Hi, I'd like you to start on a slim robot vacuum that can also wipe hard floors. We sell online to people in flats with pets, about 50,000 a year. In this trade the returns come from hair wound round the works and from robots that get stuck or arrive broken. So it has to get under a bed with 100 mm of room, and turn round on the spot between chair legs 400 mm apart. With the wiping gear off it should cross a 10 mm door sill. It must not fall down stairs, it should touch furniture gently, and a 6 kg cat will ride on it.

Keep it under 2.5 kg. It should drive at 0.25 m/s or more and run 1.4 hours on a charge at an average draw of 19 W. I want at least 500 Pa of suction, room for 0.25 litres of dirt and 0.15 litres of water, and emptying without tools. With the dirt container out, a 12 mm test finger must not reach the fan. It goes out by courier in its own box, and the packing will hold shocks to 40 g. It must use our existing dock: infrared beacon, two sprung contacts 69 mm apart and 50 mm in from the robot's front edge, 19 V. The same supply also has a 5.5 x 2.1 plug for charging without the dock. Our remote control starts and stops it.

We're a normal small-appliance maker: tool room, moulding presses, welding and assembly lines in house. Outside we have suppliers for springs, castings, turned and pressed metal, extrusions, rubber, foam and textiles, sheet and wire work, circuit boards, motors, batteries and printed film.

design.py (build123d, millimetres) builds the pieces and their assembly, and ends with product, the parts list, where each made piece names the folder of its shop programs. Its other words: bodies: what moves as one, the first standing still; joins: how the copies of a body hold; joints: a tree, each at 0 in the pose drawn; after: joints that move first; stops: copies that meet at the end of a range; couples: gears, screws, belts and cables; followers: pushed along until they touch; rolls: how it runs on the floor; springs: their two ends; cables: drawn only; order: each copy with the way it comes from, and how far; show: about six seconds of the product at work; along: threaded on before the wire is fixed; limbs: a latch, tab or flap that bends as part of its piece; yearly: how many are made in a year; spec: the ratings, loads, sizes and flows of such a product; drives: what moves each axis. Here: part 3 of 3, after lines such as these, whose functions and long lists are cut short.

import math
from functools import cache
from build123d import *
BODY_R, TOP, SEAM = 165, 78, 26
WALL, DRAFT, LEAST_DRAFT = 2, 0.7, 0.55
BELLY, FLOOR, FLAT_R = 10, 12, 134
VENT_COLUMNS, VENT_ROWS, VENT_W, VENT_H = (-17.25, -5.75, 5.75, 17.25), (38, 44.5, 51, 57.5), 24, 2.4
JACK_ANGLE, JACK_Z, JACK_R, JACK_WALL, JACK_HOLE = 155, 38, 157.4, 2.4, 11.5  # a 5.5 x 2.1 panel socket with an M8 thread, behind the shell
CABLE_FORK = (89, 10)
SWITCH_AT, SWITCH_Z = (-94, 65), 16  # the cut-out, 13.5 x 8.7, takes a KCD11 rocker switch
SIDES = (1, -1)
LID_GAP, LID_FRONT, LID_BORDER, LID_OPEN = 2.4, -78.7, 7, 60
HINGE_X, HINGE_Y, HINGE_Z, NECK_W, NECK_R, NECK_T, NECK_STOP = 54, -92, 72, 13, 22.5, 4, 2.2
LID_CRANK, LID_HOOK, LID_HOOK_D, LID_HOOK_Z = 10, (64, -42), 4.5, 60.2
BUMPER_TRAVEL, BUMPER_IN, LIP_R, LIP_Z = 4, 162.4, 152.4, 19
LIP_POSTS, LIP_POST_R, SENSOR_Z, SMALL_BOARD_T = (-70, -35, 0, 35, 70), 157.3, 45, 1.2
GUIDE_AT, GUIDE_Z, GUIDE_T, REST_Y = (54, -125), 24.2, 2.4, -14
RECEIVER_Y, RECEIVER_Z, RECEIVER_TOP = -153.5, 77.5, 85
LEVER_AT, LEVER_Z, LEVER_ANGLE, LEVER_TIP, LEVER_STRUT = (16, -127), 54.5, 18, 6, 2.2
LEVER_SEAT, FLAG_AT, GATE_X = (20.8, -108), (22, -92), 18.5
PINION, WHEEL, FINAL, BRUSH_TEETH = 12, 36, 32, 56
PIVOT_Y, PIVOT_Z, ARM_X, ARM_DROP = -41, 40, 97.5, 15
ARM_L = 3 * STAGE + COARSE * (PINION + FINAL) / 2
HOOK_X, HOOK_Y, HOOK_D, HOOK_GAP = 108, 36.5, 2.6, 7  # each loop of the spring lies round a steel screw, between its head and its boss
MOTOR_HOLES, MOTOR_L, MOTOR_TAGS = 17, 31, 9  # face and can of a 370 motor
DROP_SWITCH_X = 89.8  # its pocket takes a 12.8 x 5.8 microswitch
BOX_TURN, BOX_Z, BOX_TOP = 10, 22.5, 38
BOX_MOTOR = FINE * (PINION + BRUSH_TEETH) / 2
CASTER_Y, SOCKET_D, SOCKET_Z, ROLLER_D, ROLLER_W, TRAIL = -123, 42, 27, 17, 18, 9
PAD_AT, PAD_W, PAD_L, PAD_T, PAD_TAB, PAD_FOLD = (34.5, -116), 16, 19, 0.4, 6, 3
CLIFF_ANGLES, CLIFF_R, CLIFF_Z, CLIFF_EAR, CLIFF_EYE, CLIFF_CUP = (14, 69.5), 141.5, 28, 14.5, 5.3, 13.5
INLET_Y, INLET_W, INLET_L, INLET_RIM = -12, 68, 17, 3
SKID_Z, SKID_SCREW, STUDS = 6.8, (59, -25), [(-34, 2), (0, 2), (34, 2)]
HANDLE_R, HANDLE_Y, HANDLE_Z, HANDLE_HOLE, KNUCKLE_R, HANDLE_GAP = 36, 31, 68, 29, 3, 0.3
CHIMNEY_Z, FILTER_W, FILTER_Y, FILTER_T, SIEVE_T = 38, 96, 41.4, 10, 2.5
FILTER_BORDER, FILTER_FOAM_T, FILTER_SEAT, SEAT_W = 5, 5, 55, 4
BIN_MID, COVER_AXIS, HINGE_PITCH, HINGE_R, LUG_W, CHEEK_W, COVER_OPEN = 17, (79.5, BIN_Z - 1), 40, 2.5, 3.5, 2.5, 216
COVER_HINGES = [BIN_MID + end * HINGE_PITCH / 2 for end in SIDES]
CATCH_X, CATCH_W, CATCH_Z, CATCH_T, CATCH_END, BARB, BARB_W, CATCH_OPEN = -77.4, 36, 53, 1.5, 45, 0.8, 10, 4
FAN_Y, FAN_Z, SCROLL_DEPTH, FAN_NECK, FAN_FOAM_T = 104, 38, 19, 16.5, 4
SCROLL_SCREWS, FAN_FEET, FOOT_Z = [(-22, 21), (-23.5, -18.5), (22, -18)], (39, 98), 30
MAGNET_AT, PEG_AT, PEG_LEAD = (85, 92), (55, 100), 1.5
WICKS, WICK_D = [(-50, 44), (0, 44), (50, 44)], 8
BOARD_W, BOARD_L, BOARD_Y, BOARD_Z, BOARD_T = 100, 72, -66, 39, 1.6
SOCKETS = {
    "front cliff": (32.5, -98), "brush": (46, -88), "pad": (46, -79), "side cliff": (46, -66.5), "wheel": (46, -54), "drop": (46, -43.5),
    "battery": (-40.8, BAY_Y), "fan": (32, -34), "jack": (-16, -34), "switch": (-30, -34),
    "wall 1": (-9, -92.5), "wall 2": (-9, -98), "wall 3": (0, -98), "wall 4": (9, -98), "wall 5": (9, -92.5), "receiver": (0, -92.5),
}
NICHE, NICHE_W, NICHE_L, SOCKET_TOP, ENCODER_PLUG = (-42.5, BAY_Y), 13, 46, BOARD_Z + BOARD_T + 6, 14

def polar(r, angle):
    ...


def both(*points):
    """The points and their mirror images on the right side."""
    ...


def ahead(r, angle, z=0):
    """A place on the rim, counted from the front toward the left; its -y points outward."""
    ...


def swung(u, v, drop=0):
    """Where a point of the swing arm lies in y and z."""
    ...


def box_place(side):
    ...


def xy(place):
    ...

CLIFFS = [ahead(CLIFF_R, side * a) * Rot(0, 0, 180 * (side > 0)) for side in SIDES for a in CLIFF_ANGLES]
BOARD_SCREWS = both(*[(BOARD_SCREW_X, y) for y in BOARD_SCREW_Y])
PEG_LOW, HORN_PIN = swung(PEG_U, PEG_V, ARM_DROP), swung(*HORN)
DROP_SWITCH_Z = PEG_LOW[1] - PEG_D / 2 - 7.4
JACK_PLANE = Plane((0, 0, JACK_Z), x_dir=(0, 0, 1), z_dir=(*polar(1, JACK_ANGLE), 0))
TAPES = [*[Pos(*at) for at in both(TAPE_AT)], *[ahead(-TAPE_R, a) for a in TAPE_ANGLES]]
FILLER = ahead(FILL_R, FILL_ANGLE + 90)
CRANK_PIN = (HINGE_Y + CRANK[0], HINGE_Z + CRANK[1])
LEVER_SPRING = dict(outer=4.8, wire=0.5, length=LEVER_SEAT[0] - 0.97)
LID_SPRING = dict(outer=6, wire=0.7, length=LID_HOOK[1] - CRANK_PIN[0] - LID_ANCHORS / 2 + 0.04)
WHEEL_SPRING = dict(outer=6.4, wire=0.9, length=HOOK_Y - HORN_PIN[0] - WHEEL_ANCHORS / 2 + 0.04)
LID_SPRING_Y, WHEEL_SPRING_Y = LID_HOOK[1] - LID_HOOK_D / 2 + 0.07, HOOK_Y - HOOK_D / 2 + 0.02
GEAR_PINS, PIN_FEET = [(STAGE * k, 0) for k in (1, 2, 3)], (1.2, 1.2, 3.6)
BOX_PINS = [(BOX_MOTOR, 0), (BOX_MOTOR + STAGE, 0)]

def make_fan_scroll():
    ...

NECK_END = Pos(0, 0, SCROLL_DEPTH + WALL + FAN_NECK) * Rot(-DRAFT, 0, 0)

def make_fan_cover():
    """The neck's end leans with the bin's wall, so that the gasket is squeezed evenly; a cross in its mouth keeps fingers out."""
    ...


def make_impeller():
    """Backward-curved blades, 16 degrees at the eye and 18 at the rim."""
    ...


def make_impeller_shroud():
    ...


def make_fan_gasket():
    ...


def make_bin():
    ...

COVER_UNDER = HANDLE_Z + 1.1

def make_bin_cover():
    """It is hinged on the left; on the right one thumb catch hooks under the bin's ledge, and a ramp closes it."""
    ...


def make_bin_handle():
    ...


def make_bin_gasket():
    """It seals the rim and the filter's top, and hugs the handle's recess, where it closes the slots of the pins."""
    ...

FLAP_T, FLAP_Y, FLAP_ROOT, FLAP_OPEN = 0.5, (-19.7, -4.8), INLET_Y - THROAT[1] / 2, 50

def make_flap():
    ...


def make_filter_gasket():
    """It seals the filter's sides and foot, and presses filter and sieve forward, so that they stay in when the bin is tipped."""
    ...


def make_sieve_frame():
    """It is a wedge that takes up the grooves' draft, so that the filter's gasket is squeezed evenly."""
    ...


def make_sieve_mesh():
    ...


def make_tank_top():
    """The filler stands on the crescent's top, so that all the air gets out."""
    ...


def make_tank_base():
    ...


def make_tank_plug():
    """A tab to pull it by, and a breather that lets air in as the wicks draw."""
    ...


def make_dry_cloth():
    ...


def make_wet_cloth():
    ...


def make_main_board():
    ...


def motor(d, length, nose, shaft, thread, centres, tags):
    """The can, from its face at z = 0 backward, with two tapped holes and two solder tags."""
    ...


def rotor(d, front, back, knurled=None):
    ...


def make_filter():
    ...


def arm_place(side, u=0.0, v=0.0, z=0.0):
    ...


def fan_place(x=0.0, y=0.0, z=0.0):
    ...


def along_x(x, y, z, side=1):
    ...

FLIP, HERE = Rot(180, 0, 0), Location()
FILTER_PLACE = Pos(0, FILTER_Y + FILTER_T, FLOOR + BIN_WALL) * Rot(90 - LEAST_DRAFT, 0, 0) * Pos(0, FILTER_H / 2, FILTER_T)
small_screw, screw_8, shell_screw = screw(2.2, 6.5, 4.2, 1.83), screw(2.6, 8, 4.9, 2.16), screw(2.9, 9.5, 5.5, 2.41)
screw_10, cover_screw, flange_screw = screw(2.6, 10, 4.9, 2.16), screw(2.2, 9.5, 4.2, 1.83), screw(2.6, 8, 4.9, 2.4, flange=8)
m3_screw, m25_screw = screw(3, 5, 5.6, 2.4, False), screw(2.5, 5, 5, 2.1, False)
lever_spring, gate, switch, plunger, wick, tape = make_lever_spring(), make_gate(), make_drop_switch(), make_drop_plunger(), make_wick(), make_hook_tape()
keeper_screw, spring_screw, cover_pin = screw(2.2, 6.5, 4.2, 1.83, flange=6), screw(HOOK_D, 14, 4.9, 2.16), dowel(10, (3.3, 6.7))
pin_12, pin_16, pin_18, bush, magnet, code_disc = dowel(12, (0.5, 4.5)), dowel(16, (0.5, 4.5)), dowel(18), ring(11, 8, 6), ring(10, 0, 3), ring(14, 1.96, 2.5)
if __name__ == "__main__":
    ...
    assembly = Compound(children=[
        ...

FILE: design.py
        *[Pos(x, y, SKID_Z + 1.9) * FLIP * small_screw for x, y in both(SKID_SCREW)],  # Skid screw
        Pos(0, BOARD_Y, BOARD_Z) * make_main_board(),  # Main board-1
        *[Pos(x, y, BOARD_Z + BOARD_T) * screw_8 for x, y in BOARD_SCREWS],  # Board screw
        *[Pos(s * GATE_X, FLAG_AT[1], BOARD_Z + BOARD_T) * gate for s in SIDES],  # Optical gate
        fan_place() * make_fan_scroll(),  # Fan scroll-1
        fan_place() * make_fan_cover(),  # Fan cover-1
        fan_place() * make_impeller(),  # Impeller-1
        fan_place() * make_impeller_shroud(),  # Impeller shroud-1
        fan_place() * NECK_END * make_fan_gasket(),  # Fan gasket-1
        fan_place() * Rot(0, 0, 90) * motor(27.7, 38, 10, 2.3, 2.5, 16, 10),  # Fan motor-1
        fan_place() * rotor(2.3, 12, 38.5, (5, 9)),  # Fan rotor-1
        *[fan_place(8 * s, 0, WALL) * m25_screw for s in SIDES],  # Fan motor screw
        *[fan_place(x, y, SCROLL_DEPTH + WALL) * cover_screw for x, y in SCROLL_SCREWS],  # Scroll screw
        *[Pos(x, y, FOOT_Z + 2.55) * flange_screw for x, y in both(FAN_FEET)],  # Fan screw
        HERE * make_bin(),  # Bin-1
        HERE * make_bin_cover(),  # Bin cover-1
        *[Pos(COVER_AXIS[0], y + 5, COVER_AXIS[1]) * Rot(90, 0, 0) * cover_pin for y in COVER_HINGES],  # Cover pin
        HERE * make_bin_handle(),  # Bin handle-1
        *[along_x(s * (HANDLE_R - 6), HANDLE_Y, HANDLE_Z, s) * pin_12 for s in SIDES],  # Handle pin
        HERE * make_bin_gasket(),  # Bin gasket-1
        HERE * make_flap(),  # Flap-1
        FILTER_PLACE * Pos(0, 0, -FILTER_T) * make_filter(),  # Filter-1
        FILTER_PLACE * Pos(0, 0, -FILTER_T - FILTER_FOAM_T) * make_filter_gasket(),  # Filter gasket-1
        FILTER_PLACE * Pos(0, 0, 0.3) * make_sieve_frame(),  # Sieve frame-1
        FILTER_PLACE * Pos(0, 0, 0.3) * make_sieve_mesh(),  # Sieve mesh-1
        HERE * make_tank_base(),  # Tank base-1
        HERE * make_tank_top(),  # Tank top-1
        FILLER * make_tank_plug(),  # Tank plug-1
        *[Pos(x, y) * wick for x, y in WICKS],  # Wick
        *[Pos(x, y, z) * magnet for z in (BELLY, BELLY - 3) for x, y in both(MAGNET_AT)],  # Magnet
        *[place * tape for place in TAPES],  # Hook tape
        HERE * make_dry_cloth(),  # Dry cloth-1
        HERE * make_wet_cloth(),  # Wet cloth-1
    ])


# ---- Product
ABS, POM, NYLON, FILLED, STEEL = "ABS", "acetal (POM)", "PA6", "PA6-GF30", "zinc steel"
WHITE, BLACK, GREY, NATURAL, GOLD = "white plastic", "black plastic", "#343436 plastic", "#eeeade plastic", "#c29c84 plastic"
MADE = {
    "Chassis": (ABS, GREY), "Top shell": (ABS, WHITE), "Trim ring": ("PC", GOLD), "Lid": (ABS, WHITE), "Lid face": ("PC", GOLD),
    "Lid spring": ("stainless steel 304", "stainless steel"),
    "Bumper": (ABS, WHITE), "Bumper lip": (ABS, GREY), "Window": ("PC", "#140a0a plastic"), "Rubber strip": ("rubber EPDM", "black rubber"),
    "Receiver lens": ("PC", "clear"), "Receiver cap": ("PC", BLACK), "Wall board": ("FR4", "green"),
    "Left lever": (POM, BLACK), "Right lever": (POM, BLACK), "Lever spring": ("stainless steel 304", "stainless steel"),
    "Left swing arm": (FILLED, BLACK), "Right swing arm": (FILLED, BLACK), "Arm cover": (FILLED, BLACK), "Encoder board": ("FR4", "green"),
    "Motor pinion": (POM, NATURAL), "First gear": (NYLON, NATURAL), "Second gear": (POM, NATURAL), "Third gear": (NYLON, NATURAL), "Axle gear": (POM, NATURAL),
    "Wheel hub": (ABS, BLACK), "Tyre": ("TPE", "black rubber"), "Wheel spring": ("stainless steel 304", "stainless steel"),
    "Left wheel cap": (ABS, BLACK), "Right wheel cap": (ABS, BLACK),
    "Brush gear base": (POM, BLACK), "Brush gear case": (POM, BLACK), "Brush gear": (NYLON, NATURAL), "Brush hub": ("PP", BLACK),
    "Caster fork": (POM, GREY), "Caster stem": ("cold-heading steel C10C", STEEL), "Caster roller": (NYLON, GREY),
    "Charging pad": ("brass C260", "nickel"), "Cliff lens": ("PC", "clear"), "Cliff board": ("FR4", "green"),
    "Battery door": (FILLED, GREY), "Inlet": ("TPE", "#e8801c plastic"), "Skid": (ABS, GREY), "Main board": ("FR4", "green"),
    "Fan scroll": (ABS, BLACK), "Fan cover": (ABS, BLACK), "Impeller": (ABS, NATURAL), "Impeller shroud": (ABS, NATURAL), "Fan gasket": ("foam", "black foam"),
    "Bin": (ABS, BLACK), "Bin cover": (ABS, BLACK), "Bin handle": (ABS, "#f2b818 plastic"), "Bin gasket": ("foam", "black foam"), "Filter gasket": ("foam", "black foam"),
    "Flap": ("rubber EPDM", "black rubber"), "Sieve frame": (ABS, GREY), "Sieve mesh": ("fabric", "#d8d8d8 fabric"),
    "Tank base": (ABS, BLACK), "Tank top": (ABS, "#161616 plastic"), "Tank plug": ("silicone", "black rubber"), "Wick": ("felt", "white felt"),
    "Dry cloth": ("fabric", "white fabric"), "Wet cloth": ("fabric", "#3c96e0 fabric"),
}


def unit(name, material, finish, grams, **more):
    return {"bought": name, "material": material, "finish": finish, "grams": grams, **more}


def tapped(d, pitch, centres):
    return [{"male": False, "d": d, "pitch": pitch, "from": [0, v * centres / 2, 0], "to": [0, v * centres / 2, -4]} for v in SIDES]


FLANGE_SCREW = unit("flange-head tapping screw 2.6 x 8, flange 8", "steel", STEEL, 0.6, threads=[{"male": True, "d": 2.6, "pitch": -1.17, "from": [0, 0, 0], "to": [0, 0, -8]}])
WHEEL_MOTOR, BRUSH_MOTOR, FAN_MOTOR = "DC motor RK-370 12 V 3 W 6200 rpm, double shaft, knurled", "DC motor RF-500 12 V 1 W 5900 rpm, knurled shaft", "DC motor RS-385 14.4 V 12 W 18000 rpm, knurled shaft"
MICROSWITCH = "sub-miniature microswitch 12.8 x 5.8 with hinged lever, 30 V 0.1 A, with leads"
LATCH = "pull-to-open door latch with sprung jaws, snap-in 8 x 7, lets go at 6 N"  # turned over, lid, springs and a full bin push with about 3 N
BOUGHT = {
    **{name: {"bought": "TAPPING 2.2x6.5"} for name in ("Cliff screw", "Skid screw")},
    **{name: {"bought": "TAPPING 2.2x9.5"} for name in ("Arm screw", "Scroll screw")},
    **{name: {"bought": "TAPPING 2.6x10"} for name in ("Cap screw", "Lip screw")},
    **{name: {"bought": "TAPPING 2.6x8"} for name in ("Gear case screw", "Door screw", "Board screw")},
    **{name: FLANGE_SCREW for name in ("Guide screw", "Lever screw", "Wheel screw", "Brush screw", "Fan screw")},
    **{name: {"bought": "ISO7045 M2.5x5"} for name in ("Brush motor screw", "Fan motor screw")},
    **{name: unit(f"knurled pin 2 x {length}", "steel", "steel", round(0.024 * length, 2)) for name, length in (("Lid pin", 24), ("Short pin", 12), ("Long pin", 16), ("Roller pin", 30), ("Handle pin", 12), ("Cover pin", 10))},
    "Gear pin": {"bought": "ISO2338 2x18"}, "Crank screw": {"bought": "TAPPING 2.2x16"},
    **{name: {"bought": "TAPPING 2.6x14"} for name in ("Horn screw", "Anchor screw")},
    "Keeper screw": unit("flange-head tapping screw 2.2 x 6.5, flange 6", "steel", STEEL, 0.35, threads=[{"male": True, "d": 2.2, "pitch": -0.99, "from": [0, 0, 0], "to": [0, 0, -6.5]}]),
    "Shell screw": {"bought": "TAPPING 2.9x9.5"}, "Wheel motor screw": {"bought": "ISO7045 M3x5"},
    "Jack": {"bought": "JACK 5.5x2.1"}, "Jack nut": {"bought": "ISO4035 M8x1"}, "Caster clip": {"bought": "DIN6799 3.2"}, "Magnet": {"bought": "MAGNET 10x3"},
    "Wheel motor": unit(WHEEL_MOTOR, "steel", STEEL, 51, threads=tapped(3, 0.5, MOTOR_HOLES)), "Wheel rotor": unit(WHEEL_MOTOR, "steel", "steel", 1.1),
    "Brush motor": unit(BRUSH_MOTOR, "steel", STEEL, 45, threads=tapped(2.5, 0.45, MOTOR_HOLES)), "Brush rotor": unit(BRUSH_MOTOR, "steel", "steel", 0.65),
    "Fan motor": unit(FAN_MOTOR, "steel", STEEL, 78, threads=tapped(2.5, 0.45, 16)), "Fan rotor": unit(FAN_MOTOR, "steel", "steel", 1.6),
    "Encoder magnet": unit("bonded ferrite encoder disc 14 x 2.5, 8 poles", "ferrite", BLACK, 1.4),
    "Axle bush": unit("sintered bronze bush 8 x 11 x 6", "sintered bronze", "bronze", 1.8),
    "Battery": unit("Li-ion battery pack 4 x 18650, 14.4 V 2200 mAh, with protection and thermistor", "lithium cells", "#2c62b8 plastic", 195),
    "Rocker switch": unit("rocker switch KCD11 15 x 10.5, 3 A", "PA6", BLACK, 2),
    "Drop switch": unit(MICROSWITCH, "PA6", BLACK, 0.7), "Drop plunger": unit(MICROSWITCH, POM, "red plastic", 0.1),
    "Optical gate": unit("slotted optical switch ITR9608", "PC", BLACK, 0.7),
    "Infrared receiver": unit("infrared receiver module 38 kHz 3.3 V", "epoxy", BLACK, 0.3),
    "Latch": unit(LATCH, POM, BLACK, 1.1),
    "Filter": unit("pleated HEPA filter 96 x 52 x 10", "paper", "white paper", 9),
    "Tuft": unit("nylon bristle tuft 3 x 60", "PA6", "#a840c0 plastic", 0.4, flexible=True),
    "Hook tape": unit("low-profile hook-and-loop tape 10 wide, 1.6 thick when mated, hook side self-adhesive", "fabric", "white fabric", 0.4),
}
PIECES = {name: {"folder": name.lower().replace(" ", "_"), "material": material, "finish": finish} for name, (material, finish) in MADE.items()} | BOUGHT
PIECES["Charging pad"]["set"] = True


def copies(name, *numbers):
    return [f"{name}-{n}" for n in numbers]


def run(name, count, after=0):
    return copies(name, *range(after + 1, after + count + 1))


def put(what, way=None, travel=None, **more):
    return {"put": [what] if isinstance(what, str) else what, **({"from": list(way), "travel": travel} if way else {}), **more}


def group(name, *steps):
    return {"group": name, "steps": list(steps)}


def hinge(name, on, at, axis, **more):
    return {"name": name, "type": "hinge", "on": on, "moves": name, "at": list(at), "axis": list(axis), **more}


def point(place):
    return [round(v, 3) for v in place.position]


UP, DOWN, FRONT, REAR, ACROSS = (0, 0, 1), (0, 0, -1), (0, -1, 0), (0, 1, 0), (1, 0, 0)
WHEEL_RATIO, BRUSH_RATIO = (WHEEL / PINION) ** 3 * FINAL / PINION, (WHEEL / PINION) ** 2 * BRUSH_TEETH / PINION
HANDLE_OPEN = 2 * math.degrees(math.atan((KNUCKLE_R + HANDLE_GAP) / KNUCKLE_R))
BIN_LIFT = 100
NAMED_SIDES = [(1, 1, "left"), (2, -1, "right")]

bodies = {
    "frame": ["Chassis-1"],
    "bumper": ["Bumper-1", "Bumper lip-1", "Window-1", "Rubber strip-1", "Receiver lens-1", "Receiver cap-1", "Infrared receiver-1", *run("Wall board", 5), *run("Lip screw", 5)],
    "lid": ["Lid-1", "Lid face-1", *run("Lid pin", 2), *run("Crank screw", 2)],
    "caster": ["Caster fork-1", "Caster stem-1", "Caster clip-1", "Roller pin-1"],
    "roller": ["Caster roller-1"],
    "fan": ["Fan rotor-1", "Impeller-1", "Impeller shroud-1"],
    "bin": ["Bin-1", *run("Cover pin", 2), "Flap-1", "Filter-1", "Filter gasket-1", "Sieve frame-1", "Sieve mesh-1"],
    "bin cover": ["Bin cover-1", "Bin gasket-1"],
    "handle": ["Bin handle-1", *run("Handle pin", 2)],
}

joints = [
    {"name": "bumper", "type": "slide", "on": "frame", "moves": "bumper", "at": [0, GUIDE_AT[1], GUIDE_Z + 1], "axis": REAR, "range": [0, BUMPER_TRAVEL]},
    hinge("lid", "frame", (0, HINGE_Y, HINGE_Z), ACROSS, range=[0, LID_OPEN], holds_by=["Lid-1", "Latch-1"]),
    hinge("caster", "frame", (0, CASTER_Y, 30), UP),
    hinge("roller", "caster", (0, CASTER_Y + TRAIL, ROLLER_D / 2), ACROSS),
    hinge("fan", "frame", (0, FAN_Y, FAN_Z), REAR),
    {"name": "bin", "type": "slide", "on": "frame", "moves": "bin", "at": [0, 20, 40], "axis": UP, "range": [0, BIN_LIFT], "after": {"lid": LID_OPEN}, "comes_out": True, "holds_by": "hand"},
    # the bin is emptied away from the robot; its cover is pressed down on its foam until the catch snaps under the ledge
    hinge("bin cover", "bin", (COVER_AXIS[0], BIN_MID, COVER_AXIS[1]), REAR, range=[0, COVER_OPEN], after={"bin": BIN_LIFT, "lid": 0, "catch": CATCH_OPEN}, holds_by=["Bin cover-1", "Bin-1"]),
    hinge("handle", "bin cover", (0, HANDLE_Y, HANDLE_Z), (-1, 0, 0), range=[0, HANDLE_OPEN], after={"lid": LID_OPEN}),
]
stops = [
    {"joint": "bumper", "at": 0, "between": ["Bumper lip-1", "Chassis-1"]},
    {"joint": "bumper", "at": BUMPER_TRAVEL, "between": ["Bumper lip-1", "Chassis-1"]},
    {"joint": "bumper", "at": BUMPER_TRAVEL, "between": ["Bumper-1", "Top shell-1"]},
    {"joint": "lid", "at": 0, "between": ["Lid-1", "Latch-1"]},
    {"joint": "lid", "at": LID_OPEN, "between": ["Lid-1", "Top shell-1"]},
    {"joint": "bin", "at": 0, "between": ["Bin-1", "Chassis-1"]},
    {"joint": "bin cover", "at": COVER_OPEN, "between": ["Bin cover-1", "Bin-1"]},
    {"joint": "handle", "at": 0, "between": ["Bin handle-1", "Bin cover-1"]},
    {"joint": "handle", "at": HANDLE_OPEN, "between": ["Bin handle-1", "Bin cover-1"]},
]
joins = [
    ["Trim ring-1", "Top shell-1", "glue"], ["Lid face-1", "Lid-1", "glue"], ["Latch-1", "Top shell-1", "snap"], ["Rocker switch-1", "Chassis-1", "snap"],
    ["Window-1", "Bumper-1", "glue"], ["Rubber strip-1", "Bumper-1", "glue"], ["Receiver lens-1", "Bumper-1", "glue"], ["Receiver cap-1", "Receiver lens-1", "glue"],
    ["Infrared receiver-1", "Bumper-1", "glue"], ["Caster stem-1", "Caster fork-1", "press"], ["Roller pin-1", "Caster fork-1", "press"],
    ["Impeller-1", "Fan rotor-1", "press"], ["Impeller shroud-1", "Impeller-1", "weld"], ["Fan gasket-1", "Fan cover-1", "glue"],
    *[[pin, "Bin-1", "press"] for pin in run("Cover pin", 2)], ["Filter gasket-1", "Filter-1", "glue"], ["Bin gasket-1", "Bin cover-1", "glue"], ["Flap-1", "Bin-1", "glue"], ["Sieve mesh-1", "Sieve frame-1", "glue"],
    ["Tank top-1", "Tank base-1", "weld"], ["Tank plug-1", "Tank top-1", "press"], *[[wick, "Tank base-1", "press"] for wick in run("Wick", 3)],
    *[[tape, "Tank base-1", "glue"] for tape in run("Hook tape", 5)], *[[tape, "Wet cloth-1", "sew"] for tape in run("Hook tape", 2)], *[[tape, "Dry cloth-1", "sew"] for tape in run("Hook tape", 3, 2)],
    ["Wet cloth-1", "Dry cloth-1", "sew"],
]
couples, springs, modules = [], [], []
followers = []
# 4 mN m rated, and 7 at the bridge's 1.2 A limit
drives = [{"joint": "fan", "by": ["Fan motor-1", "Fan rotor-1"], "rated": 0.004, "peak": 0.007, "speed": 18000 * 6}]

for n, side, name in NAMED_SIDES:
    out, inward, title = (side, 0, 0), (-side, 0, 0), name.title()
    arm, wheel, brush, lever = (f"{name} {word}" for word in ("arm", "wheel", "brush", "lever"))
    case_copy, cap_copy, lever_copy = f"{title} swing arm-1", f"{title} wheel cap-1", f"{title} lever-1"
    pins, arm_screws, motor_screws = run("Gear pin", 3, 3 * n - 3), run("Arm screw", 4, 4 * n - 4), run("Wheel motor screw", 2, 2 * n - 2)
    tufts, can_screws = run("Tuft", 3, 3 * n - 3), run("Brush motor screw", 2, 2 * n - 2)

    # swing arm, and the train from the wheel back to its motor
    bodies[arm] = [case_copy, f"Arm cover-{n}", f"Wheel motor-{n}", f"Encoder board-{n}", f"Axle bush-{n}", f"Horn screw-{n}", *pins, *arm_screws, *motor_screws]
    joints.append(hinge(arm, "frame", point(arm_place(side, z=10)), ACROSS, range=[-ARM_DROP, 0], lifted=True))
    stops += [{"joint": arm, "at": 0, "between": [case_copy, cap_copy]}, {"joint": arm, "at": -ARM_DROP, "between": [case_copy, "Chassis-1"]}]
    # the spring presses the tyre down with 5.5 N, and with 4.2 at full drop; that is less than the wheel's share of the robot, which therefore rides on the arm's upper stop
    springs.append({"copy": f"Wheel spring-{n}", "from": ["frame", [side * HOOK_X, WHEEL_SPRING_Y, HORN_PIN[1]]], "to": [arm, [side * HOOK_X, WHEEL_SPRING_Y - WHEEL_SPRING["length"], HORN_PIN[1]]]})
    wheel_train = [
        (wheel, arm_place(side, ARM_L, 0, 24), [f"Axle gear-{n}", f"Wheel hub-{n}", f"Tyre-{n}", f"Wheel screw-{n}"], None),
        (f"{wheel} third gear", arm_place(side, *GEAR_PINS[2], 14), [f"Third gear-{n}"], FINAL),
        (f"{wheel} second gear", arm_place(side, *GEAR_PINS[1], 10), [f"Second gear-{n}"], WHEEL),
        (f"{wheel} first gear", arm_place(side, *GEAR_PINS[0], 6), [f"First gear-{n}"], WHEEL),
        (f"{wheel} rotor", arm_place(side), [f"Motor pinion-{n}", f"Wheel rotor-{n}", f"Encoder magnet-{n}"], WHEEL),
    ]
    brush_train = [
        (brush, box_place(side) * Pos(0, 0, 21), [f"Brush gear-{n}", f"Brush hub-{n}", f"Brush screw-{n}", *tufts], None),
        (f"{brush} second gear", box_place(side) * Pos(*BOX_PINS[0], 28), [f"Second gear-{n + 2}"], BRUSH_TEETH),
        (f"{brush} first gear", box_place(side) * Pos(*BOX_PINS[1], 32), [f"First gear-{n + 2}"], WHEEL),
        (f"{brush} rotor", box_place(side) * Pos(BOX_MOTOR, 0, BOX_TOP), [f"Motor pinion-{n + 2}", f"Brush rotor-{n}"], WHEEL),
    ]
    for train, carrier, axis in ((wheel_train, arm, ACROSS), (brush_train, "frame", UP)):
        for (body, place, parts, count), before in zip(train, [None, *train]):
            bodies[body] = parts
            joints.append(hinge(body, carrier, point(place), axis))
            if before:
                couples.append({"follows": body, "drive": before[0], "ratio": -count / PINION, "between": [parts[0], before[2][0]]})
    # 4 mN m rated and 8.4 at the bridge's 0.6 A limit through 72:1 at 66%; 1.5 and 6 mN m through 42:1 at 73%
    drives += [
        {"joint": wheel, "by": [f"Wheel motor-{n}", f"Wheel rotor-{n}"], "rated": 0.19, "peak": 0.4, "speed": round(6200 * 6 / WHEEL_RATIO)},
        {"joint": brush, "by": [f"Brush motor-{n}", f"Brush rotor-{n}"], "rated": 0.045, "peak": 0.18, "speed": round(5900 * 6 / BRUSH_RATIO)},
    ]

    # bumper lever and wheel-drop switch
    bodies[lever], bodies[f"{name} plunger"] = [lever_copy], [f"Drop plunger-{n}"]
    joints += [
        hinge(lever, "frame", (side * LEVER_AT[0], LEVER_AT[1], LEVER_Z), (0, 0, side), range=[0, 10]),
        {"name": f"{name} plunger", "type": "slide", "on": "frame", "moves": f"{name} plunger", "at": [side * DROP_SWITCH_X, PEG_LOW[0], DROP_SWITCH_Z + 5], "axis": UP, "range": [-3, 0]},
    ]
    followers += [{"joint": lever, "between": [lever_copy, "Bumper-1"], "toward": -1}, {"joint": f"{name} plunger", "between": [f"Drop plunger-{n}", case_copy], "toward": 1}]
    seat = LEVER_SEAT[0] - LEVER_SPRING["length"]
    springs.append({"copy": f"Lever spring-{n}", "from": ["frame", [side * seat, LEVER_SEAT[1], LEVER_Z]], "to": [lever, [side * LEVER_SEAT[0], LEVER_SEAT[1], LEVER_Z]]})

    # the lid's springs pull with 7.6 N each when it is shut, where 7.0 balance it: they lift it once the latch lets go, and keep it open
    springs.append({"copy": f"Lid spring-{n}", "from": ["frame", [side * LID_HOOK[0], LID_SPRING_Y, CRANK_PIN[1]]], "to": ["lid", [side * LID_HOOK[0], LID_SPRING_Y - LID_SPRING["length"], CRANK_PIN[1]]]})

    joins += [
        [f"Axle bush-{n}", f"Arm cover-{n}", "press"], [f"Tyre-{n}", f"Wheel hub-{n}", "overmould"],
        [f"Motor pinion-{n}", f"Wheel rotor-{n}", "press"], [f"Encoder magnet-{n}", f"Wheel rotor-{n}", "press"], [f"Encoder board-{n}", f"Wheel motor-{n}", "solder"],
        [f"Motor pinion-{n + 2}", f"Brush rotor-{n}", "press"], [f"Short pin-{n}", f"Brush gear base-{n}", "press"], [f"Long pin-{n}", f"Brush gear base-{n}", "press"],
        *[[f"Brush hub-{n}", tuft_copy, "overmould"] for tuft_copy in tufts], [f"Drop switch-{n}", "Chassis-1", "glue"], [f"Optical gate-{n}", "Main board-1", "solder"],
        [f"Lid pin-{n}", "Lid-1", "press"], [f"Handle pin-{n}", "Bin handle-1", "press"],
        [f"Charging pad-{n}", "Chassis-1", "stake"],
        [f"Magnet-{n}", "Chassis-1", "glue"], [f"Magnet-{n + 2}", "Tank base-1", "glue"], [f"Magnet-{n}", f"Magnet-{n + 2}", "magnet"],
    ]
    # the motors' machine screws, here and in the fan, are set with thread-locker
    modules += [
        group(f"{name} cover", put(f"Arm cover-{n}"), put(f"Axle bush-{n}", out, 10)),
        group(wheel, put(f"Wheel hub-{n}"), put(f"Tyre-{n}", out, 20)),
        group(
            f"{name} drive", put(case_copy), put([f"Wheel motor-{n}", f"Wheel rotor-{n}"], inward, 15), put(motor_screws, out, 25), put(f"Motor pinion-{n}", out, 20), put(pins, out, 22),
            *[put(f"{gear} gear-{n}", out, 22) for gear in ("First", "Second", "Third", "Axle")], put(f"@{name} cover", out, 20), put(arm_screws, out, 15),
            put(f"Horn screw-{n}", out, 16), put(f"@{wheel}", out, 20), put(f"Wheel screw-{n}", out, 15), put(f"Encoder board-{n}", inward, 10), put(f"Encoder magnet-{n}", inward, 8),
        ),
        group(f"{brush} motor", put(f"Brush gear case-{n}"), put([f"Brush motor-{n}", f"Brush rotor-{n}"], UP, 12), put(can_screws, DOWN, 18), put(f"Motor pinion-{n + 2}", DOWN, 15)),
        group(
            f"{brush} drive", put(f"Brush gear base-{n}"), put([f"Short pin-{n}", f"Long pin-{n}"], UP, 15), put(f"Brush gear-{n}", UP, 20),
            put(f"Second gear-{n + 2}", UP, 15), put(f"First gear-{n + 2}", UP, 15), put(f"@{brush} motor", UP, 18),
        ),
        group(brush, put(tufts), put(f"Brush hub-{n}", UP, 15)),
    ]

order = [
    *modules,
    group("impeller", put("Impeller-1"), put("Impeller shroud-1", FRONT, 10)),
    group(
        "fan", put("Fan scroll-1"), put(["Fan motor-1", "Fan rotor-1"], REAR, 20), put(run("Fan motor screw", 2), FRONT, 22), put("@impeller", FRONT, 20),
        put("Fan cover-1", FRONT, 10), put(run("Scroll screw", 3), FRONT, 30), put("Fan gasket-1", FRONT, 5),
    ),
    group("caster", put("Caster fork-1"), put("Caster stem-1", UP, 10), put("Caster roller-1", DOWN, 20), put("Roller pin-1", ACROSS, 35)),
    group("board", put("Main board-1"), put(run("Optical gate", 2), UP, 5)),
    group(
        "bumper", put("Bumper-1"), put("Window-1", FRONT, 40), put("Rubber strip-1", FRONT, 40), put("Infrared receiver-1", UP, 5), put("Receiver lens-1", UP, 8), put("Receiver cap-1", UP, 5),
        put(run("Wall board", 5), DOWN, 25), put("Bumper lip-1", DOWN, 25), put(run("Lip screw", 5), DOWN, 38),
    ),
    group("sieve", put("Sieve frame-1"), put("Sieve mesh-1", REAR, 5)),
    group("bin cover", put("Bin cover-1"), put("Bin handle-1", UP, 10), put("Handle pin-1", ACROSS, 14), put("Handle pin-2", (-1, 0, 0), 14), put("Bin gasket-1", DOWN, 12)),
    group("filter", put("Filter-1"), put("Filter gasket-1", REAR, 8)),
    group("bin", put("Bin-1"), put("Flap-1", UP, 32), put("@sieve", UP, 55), put("@filter", (0, *polar(1, 90 - LEAST_DRAFT)), 55), put("@bin cover", UP, 25), put("Cover pin-1", REAR, 12), put("Cover pin-2", FRONT, 12)),
    group("lid", put("Lid-1"), put("Lid face-1", UP, 5)),
    # the bin hangs by its rim on the well's ribs until the top stands on the chassis
    group(
        "top", put("Top shell-1"), put("Latch-1", UP, 25), put("@bin", UP, 70),
        put("@lid", turn={"at": [0, HINGE_Y, HINGE_Z], "axis": ACROSS, "angle": LID_OPEN}, path=[[0, 0, -0.1], [0, 16.5, 0], [0, 0, 30]]),
        put(["Lid pin-1", "Crank screw-1"], ACROSS, 26), put(["Lid pin-2", "Crank screw-2"], (-1, 0, 0), 26), put(run("Lid spring", 2), DOWN, 10), put(run("Keeper screw", 2), DOWN, 10), put("Trim ring-1", UP, 5),
    ),
    group("cloth", put("Dry cloth-1"), put("Wet cloth-1", UP, 5), put(run("Hook tape", 5), UP, 5)),
    group("tank", put("Tank base-1"), put([*run("Wick", 3), *run("Magnet", 2, 2)], UP, 10), put("Tank top-1", UP, 15), put("Tank plug-1", UP, 12), put("@cloth", DOWN, 5)),
    put("Chassis-1"),
    put([*run("Charging pad", 2), *run("Magnet", 2)], DOWN, 10), put("Rocker switch-1", DOWN, 25), put("Jack-1", UP, 15), put("Jack nut-1", -JACK_PLANE.z_dir, 12),
    put("@caster", DOWN, 30), put("Caster clip-1", FRONT, 10),
    put(run("Cliff lens", 4), UP, 18), put(run("Cliff board", 4), UP, 10), put(run("Cliff screw", 4), UP, 12),
    put("@left brush drive", UP, 30), put("@right brush drive", UP, 30), put(run("Gear case screw", 6), UP, 35),
    *[put([f"Drop switch-{n}", f"Drop plunger-{n}"], UP, 25) for n in (1, 2)],
    put("@left drive", UP, 66), put("@right drive", UP, 66),
    put(["Left wheel cap-1", "Right wheel cap-1"], UP, 30), put(run("Cap screw", 4), UP, 35), put(run("Wheel spring", 2), UP, 12), put(run("Anchor screw", 2), UP, 18),
    put("@fan", UP, 40), put(run("Fan screw", 2), UP, 45),
    put("@board", UP, 25), put(run("Board screw", 4), UP, 25),
    *[step for n, side, name in NAMED_SIDES for step in (group(f"{name} lever", put(f"{name.title()} lever-1"), put(f"Lever spring-{n}", (-side, 0, 0), 6)), put(f"@{name} lever", UP, 15))],
    put(run("Lever screw", 2), UP, 12),
    put("@bumper", path=[[0, 0, 3], [0, -160, 0]]), put(run("Guide screw", 2), UP, 60),
    put("@top", UP, 66), put(run("Shell screw", 6), DOWN, 60),
    put("Battery-1", DOWN, 25), put("Battery door-1", DOWN, 8), put(run("Door screw", 2), DOWN, 14),
    put("Inlet-1", DOWN, 8), put("Skid-1", DOWN, 10), put(run("Skid screw", 2), DOWN, 12),
    put("@left brush", DOWN, 12), put("@right brush", DOWN, 12), put(run("Brush screw", 2), DOWN, 14),
    put("@tank", DOWN, 32),
]


def cable(d, finish, start, end, *way):
    """A lead through the points (x, y, z), each on the frame unless it names its body; start and end are its directions there."""
    spots = [Vector(p[:3]) for p in way]
    headings = [Vector(start), *((b - a).normalized() + (c - b).normalized() for a, b, c in zip(spots, spots[1:], spots[2:])), Vector(end)]
    return {"d": d, "finish": f"{finish} rubber", "through": [[p[3] if len(p) > 3 else "frame", list(p[:3]), list(h.normalized())] for p, h in zip(way, headings)]}


def ribbon(d, finishes, step, start, end, *way, last=None):
    """Leads side by side, a step apart, or by last at the far end."""
    steps, middle = [step] * (len(way) - 1) + [last or step], (len(finishes) - 1) / 2
    return [cable(d, finish, start, end, *[(*(Vector(p[:3]) + Vector(s) * (k - middle)), *p[3:]) for p, s in zip(way, steps)]) for k, finish in enumerate(finishes)]


def socket(name, dx=0, dy=0):
    return SOCKETS[name][0] + dx, SOCKETS[name][1] + dy, SOCKET_TOP


def on_side(side, *way):
    return [(side * p[0], *p[1:]) for p in way]


# Rails: VBAT 14.4 V 2.5 A from the pack through 3 A fuse and rocker; DOCK 19 V 0.6 A from pads or jack into a MAX1873T buck charger, which holds 0.48 A and 16.8 V by itself;
# +5V 0.3 A from a buck converter that either of them feeds; +3V3 0.25 A from a regulator. The pack's voltage is read ahead of the rocker. There is no emergency stop: the rocker cuts all drives.
# Wheel motors: one DRV8870 each (3.6 A peak, limited to 0.6 A to spare the gears), and their Hall encoders, by a five-core lead.
# Fan (0.8 A): a third DRV8870, limited to 1.2 A. Brush motors (0.35 A at stall): a low-side MOSFET and a diode each. Each of the three has two wires, and a shunt by which the controller stops it when it jams.
# These three run one way only. Plus on the marked tag turns a motor clockwise, seen from its shaft; red leaves pin 1, the plus, of its socket,
# and goes to the marked tag of the fan and the left brush, but to the other tag of the right brush, so that both brushes sweep inward
# Cliff and wall sensors: a switched emitter line and an analogue input each (the walls' through a multiplexer), read with the emitter on and off; each has a lead and a socket of its own.
# Receiver (dock and remote control, which starts and stops the robot), drop switches and gates: digital inputs.
cables, WHEEL_CORES = [], ("white", "blue", "black", "yellow", "red")
CLIFF_TOP = CLIFF_Z + 1.2 + SMALL_BOARD_T
BRUSH_PITCH = 1.5  # of a JST ZH socket; pin 1 is the front one on the left side and the rear one on the right
CORRIDOR = [(42, -33, 60), (70, -33, 62), (86, -22, 60), (*CABLE_FORK, 52)]
for n, side, name in NAMED_SIDES:
    front_cliff, side_cliff = ((*xy(c), CLIFF_TOP) for c in CLIFFS[:2])
    near_tag, far_tag = (point(box_place(1) * Pos(BOX_MOTOR, v, BOX_TOP + 22)) for v in (11, -11))
    cables += [
        *ribbon(0.9, WHEEL_CORES, (0, -2 * side, 0), UP, (side, 0, 0), *on_side(side, socket("wheel"), (47.5, -51, 54), (52, -43.5, 56.5), (ARM_X - MOTOR_L - 4.8, *swung(0, ENCODER_PLUG), f"{name} arm")), last=(0, -1.25 * side, 0)),
        *ribbon(0.8, ["green"] * 2, (0.7, 0, 0.7), UP, REAR, *on_side(side, socket("drop"), (51, -44, 51.5), (56, -45, 46), (57, -46, 33), (68, -46, 22), (85, -34, 22), (DROP_SWITCH_X, PEG_LOW[0] - 6.4, DROP_SWITCH_Z + 5.3))),
        *ribbon(1.3, ["orange", "grey"], (0, 1.6, 0), UP, DOWN, *on_side(side, socket("side cliff"), (52, -66, 52.5), (66, -70, 49), (85, -73.5, 48), (112, -74, 48), (128, -60, 44), side_cliff)),
        *ribbon(1.3, ["orange", "grey"], (1.6, 0, 0), UP, DOWN, *on_side(side, socket("front cliff"), (33, -104, 52.5), (35, -116, 48), (35, -131, 41), front_cliff)),
        cable(1.1, "red", UP, (side, 0, -1), *on_side(side, socket("brush", dy=-side * BRUSH_PITCH / 2), (46, -98, 56), (54, -108, 61), (70, -108, 64), near_tag)),
        cable(1.1, "black", UP, (0, 1, -1), *on_side(side, socket("brush", dy=side * BRUSH_PITCH / 2), (42.5, -98, 56), (54, -106, 63), (69, -104, 65), (73, -89, 64), far_tag)),
        cable(1.3, "red" if side > 0 else "black", UP, DOWN, *on_side(side, socket("pad", dy=-1), (43, -84, 54), (40, -97, 57), (42, -107, 47), (41, -108, 28), (PAD_AT[0], PAD_AT[1] + 8, FLOOR + PAD_T))),
        cable(1.3, "red" if side > 0 else "black", UP, (-1, -0.6, -0.5), socket("fan", 1 + side), *[(x, y - 0.7 * side, z - 0.7 * side) for x, y, z in CORRIDOR], (86, 55, 46 - side), (58, 104, 44 - side), (22 + 4 * side, 148 - 3 * side, 46 - side), (10 * side, FAN_Y + 40, FAN_Z)),
        cable(1.3, "red", UP, DOWN, socket("switch", side), *on_side(-1, *[(x, y - 0.7 * side, z + 0.7 * side - 1) for x, y, z in CORRIDOR]), (-89, 40, 47 + side), (-93, 60 + 2 * side, 43), (SWITCH_AT[0], SWITCH_AT[1] + 2.5 * side, SWITCH_Z + 16)),
        cable(1.3, "red" if side > 0 else "black", UP, JACK_PLANE.z_dir, socket("jack", -side), (-24, -34, 59 + side), *on_side(-1, *[(x, y - 0.7 * side - 1, z + 0.7 * side + 2.5) for x, y, z in CORRIDOR]), (-90, 48, 53 + side), (-102, 60, 52 + side), (-119, 61, 49 + side), point(JACK_PLANE.location * Pos(2 * side, 0, JACK_R - 13))),
    ]
# the pack's lead is 75 long, so that the pack lies beside the bay while it is plugged in
LEAD_X = SOCKETS["battery"][0] - 3
cables += ribbon(
    1.3, ["red", "white", "black"], (1.5, 0, 0), REAR, UP, (-37.5, -86, 16), (LEAD_X, -74, 14.2), (LEAD_X, -54, 14.2), (LEAD_X, -47, 18.5), (LEAD_X, -53, 22.6), (LEAD_X + 1.5, -60, 23),
    (*SOCKETS["battery"], BOARD_Z - 9), last=(0, 2.5, 0),
)
for k, angle in enumerate(LIP_POSTS):
    start, x, last = socket(f"wall {k + 1}"), 4 * (k - 2), (*xy(ahead(LIP_POST_R - 7.5, angle)), SENSOR_Z + SMALL_BOARD_T, "bumper")
    round_rim = [(*xy(ahead(145, a * math.copysign(1, angle))), 61 + abs(k - 2), "bumper") for a in (14, 28, 46, 62) if a < abs(angle)]
    cables += ribbon(1.2, ["yellow", "grey"], (1.3, 0, 0), UP, DOWN, start, ((start[0] + x) / 2, start[1] - 3, 58), (x, -112, 64), (1.3 * x, -134, 63), *(round_rim or [(0, -146, 57, "bumper")]), last)
cables.append(cable(1.3, "white", UP, UP, socket("receiver"), (0, -96, 60), (1, -113, 67), (2, -132, 66), (0, -143, 65, "bumper"), (0, RECEIVER_Y + 5, 71, "bumper"), (0, RECEIVER_Y + 4.6, 76, "bumper")))

product = {
    "name": "Slim robot vacuum and mop",
    "yearly": 50000,
    "pieces": PIECES,
    "bodies": bodies,
    "joins": joins,
    "joints": joints,
    "stops": stops,
    "couples": couples,
    "followers": followers,
    "springs": springs,
    "drives": drives,
    "rolls": {"along": FRONT, "wheels": [["left wheel", "Tyre-1"], ["right wheel", "Tyre-2"], ["roller", "Caster roller-1"]]},
    "limbs": [
        {"name": "flap", "of": "Flap-1", "box": [[-34, FLAP_ROOT, CHIMNEY_Z - 1], [34, 0, CHIMNEY_Z + 1]], "at": [0, FLAP_ROOT, CHIMNEY_Z + FLAP_T], "axis": ACROSS, "range": [0, FLAP_OPEN]},
        {
            "name": "catch", "of": "Bin cover-1", "box": [[CATCH_X - 6, BIN_MID - CATCH_W / 2 - 0.5, CATCH_END - 1], [CATCH_X + 2, BIN_MID + CATCH_W / 2 + 0.5, COVER_UNDER - 0.1]],
            "at": [CATCH_X - 0.25 - CATCH_T, BIN_MID, COVER_UNDER - 0.1], "axis": REAR, "range": [0, CATCH_OPEN], "after": {"bin": BIN_LIFT},
        },
    ],
    "cables": cables,
    "order": order,
    "show": [
        {"move": {"roll": 300, "left brush": -720, "right brush": 720, "fan": 3600}, "seconds": 2.5, "steady": True},
        {"move": {"bumper": BUMPER_TRAVEL}, "seconds": 0.3},
        {"move": {"bumper": 0, "roll": 220, "caster": 180}, "seconds": 1},
        {"move": {"lid": LID_OPEN}, "seconds": 1},
        {"move": {"handle": 80}, "seconds": 0.5},
        {"move": {"bin": 0.7 * BIN_LIFT}, "seconds": 0.8},
    ],
    "spec": {
        "size": [332, 349, 87], "volts": 14.4, "watts": 19, "run_hours": 1.4,
        "grams": 2200,
        "flows": [{"of": "air", "in": [0, INLET_Y, BELLY], "out": [polar(BODY_R, VENT_COLUMNS[2])[1], 163, VENT_ROWS[1]], "open": {"flap": FLAP_OPEN}}],
    },
}
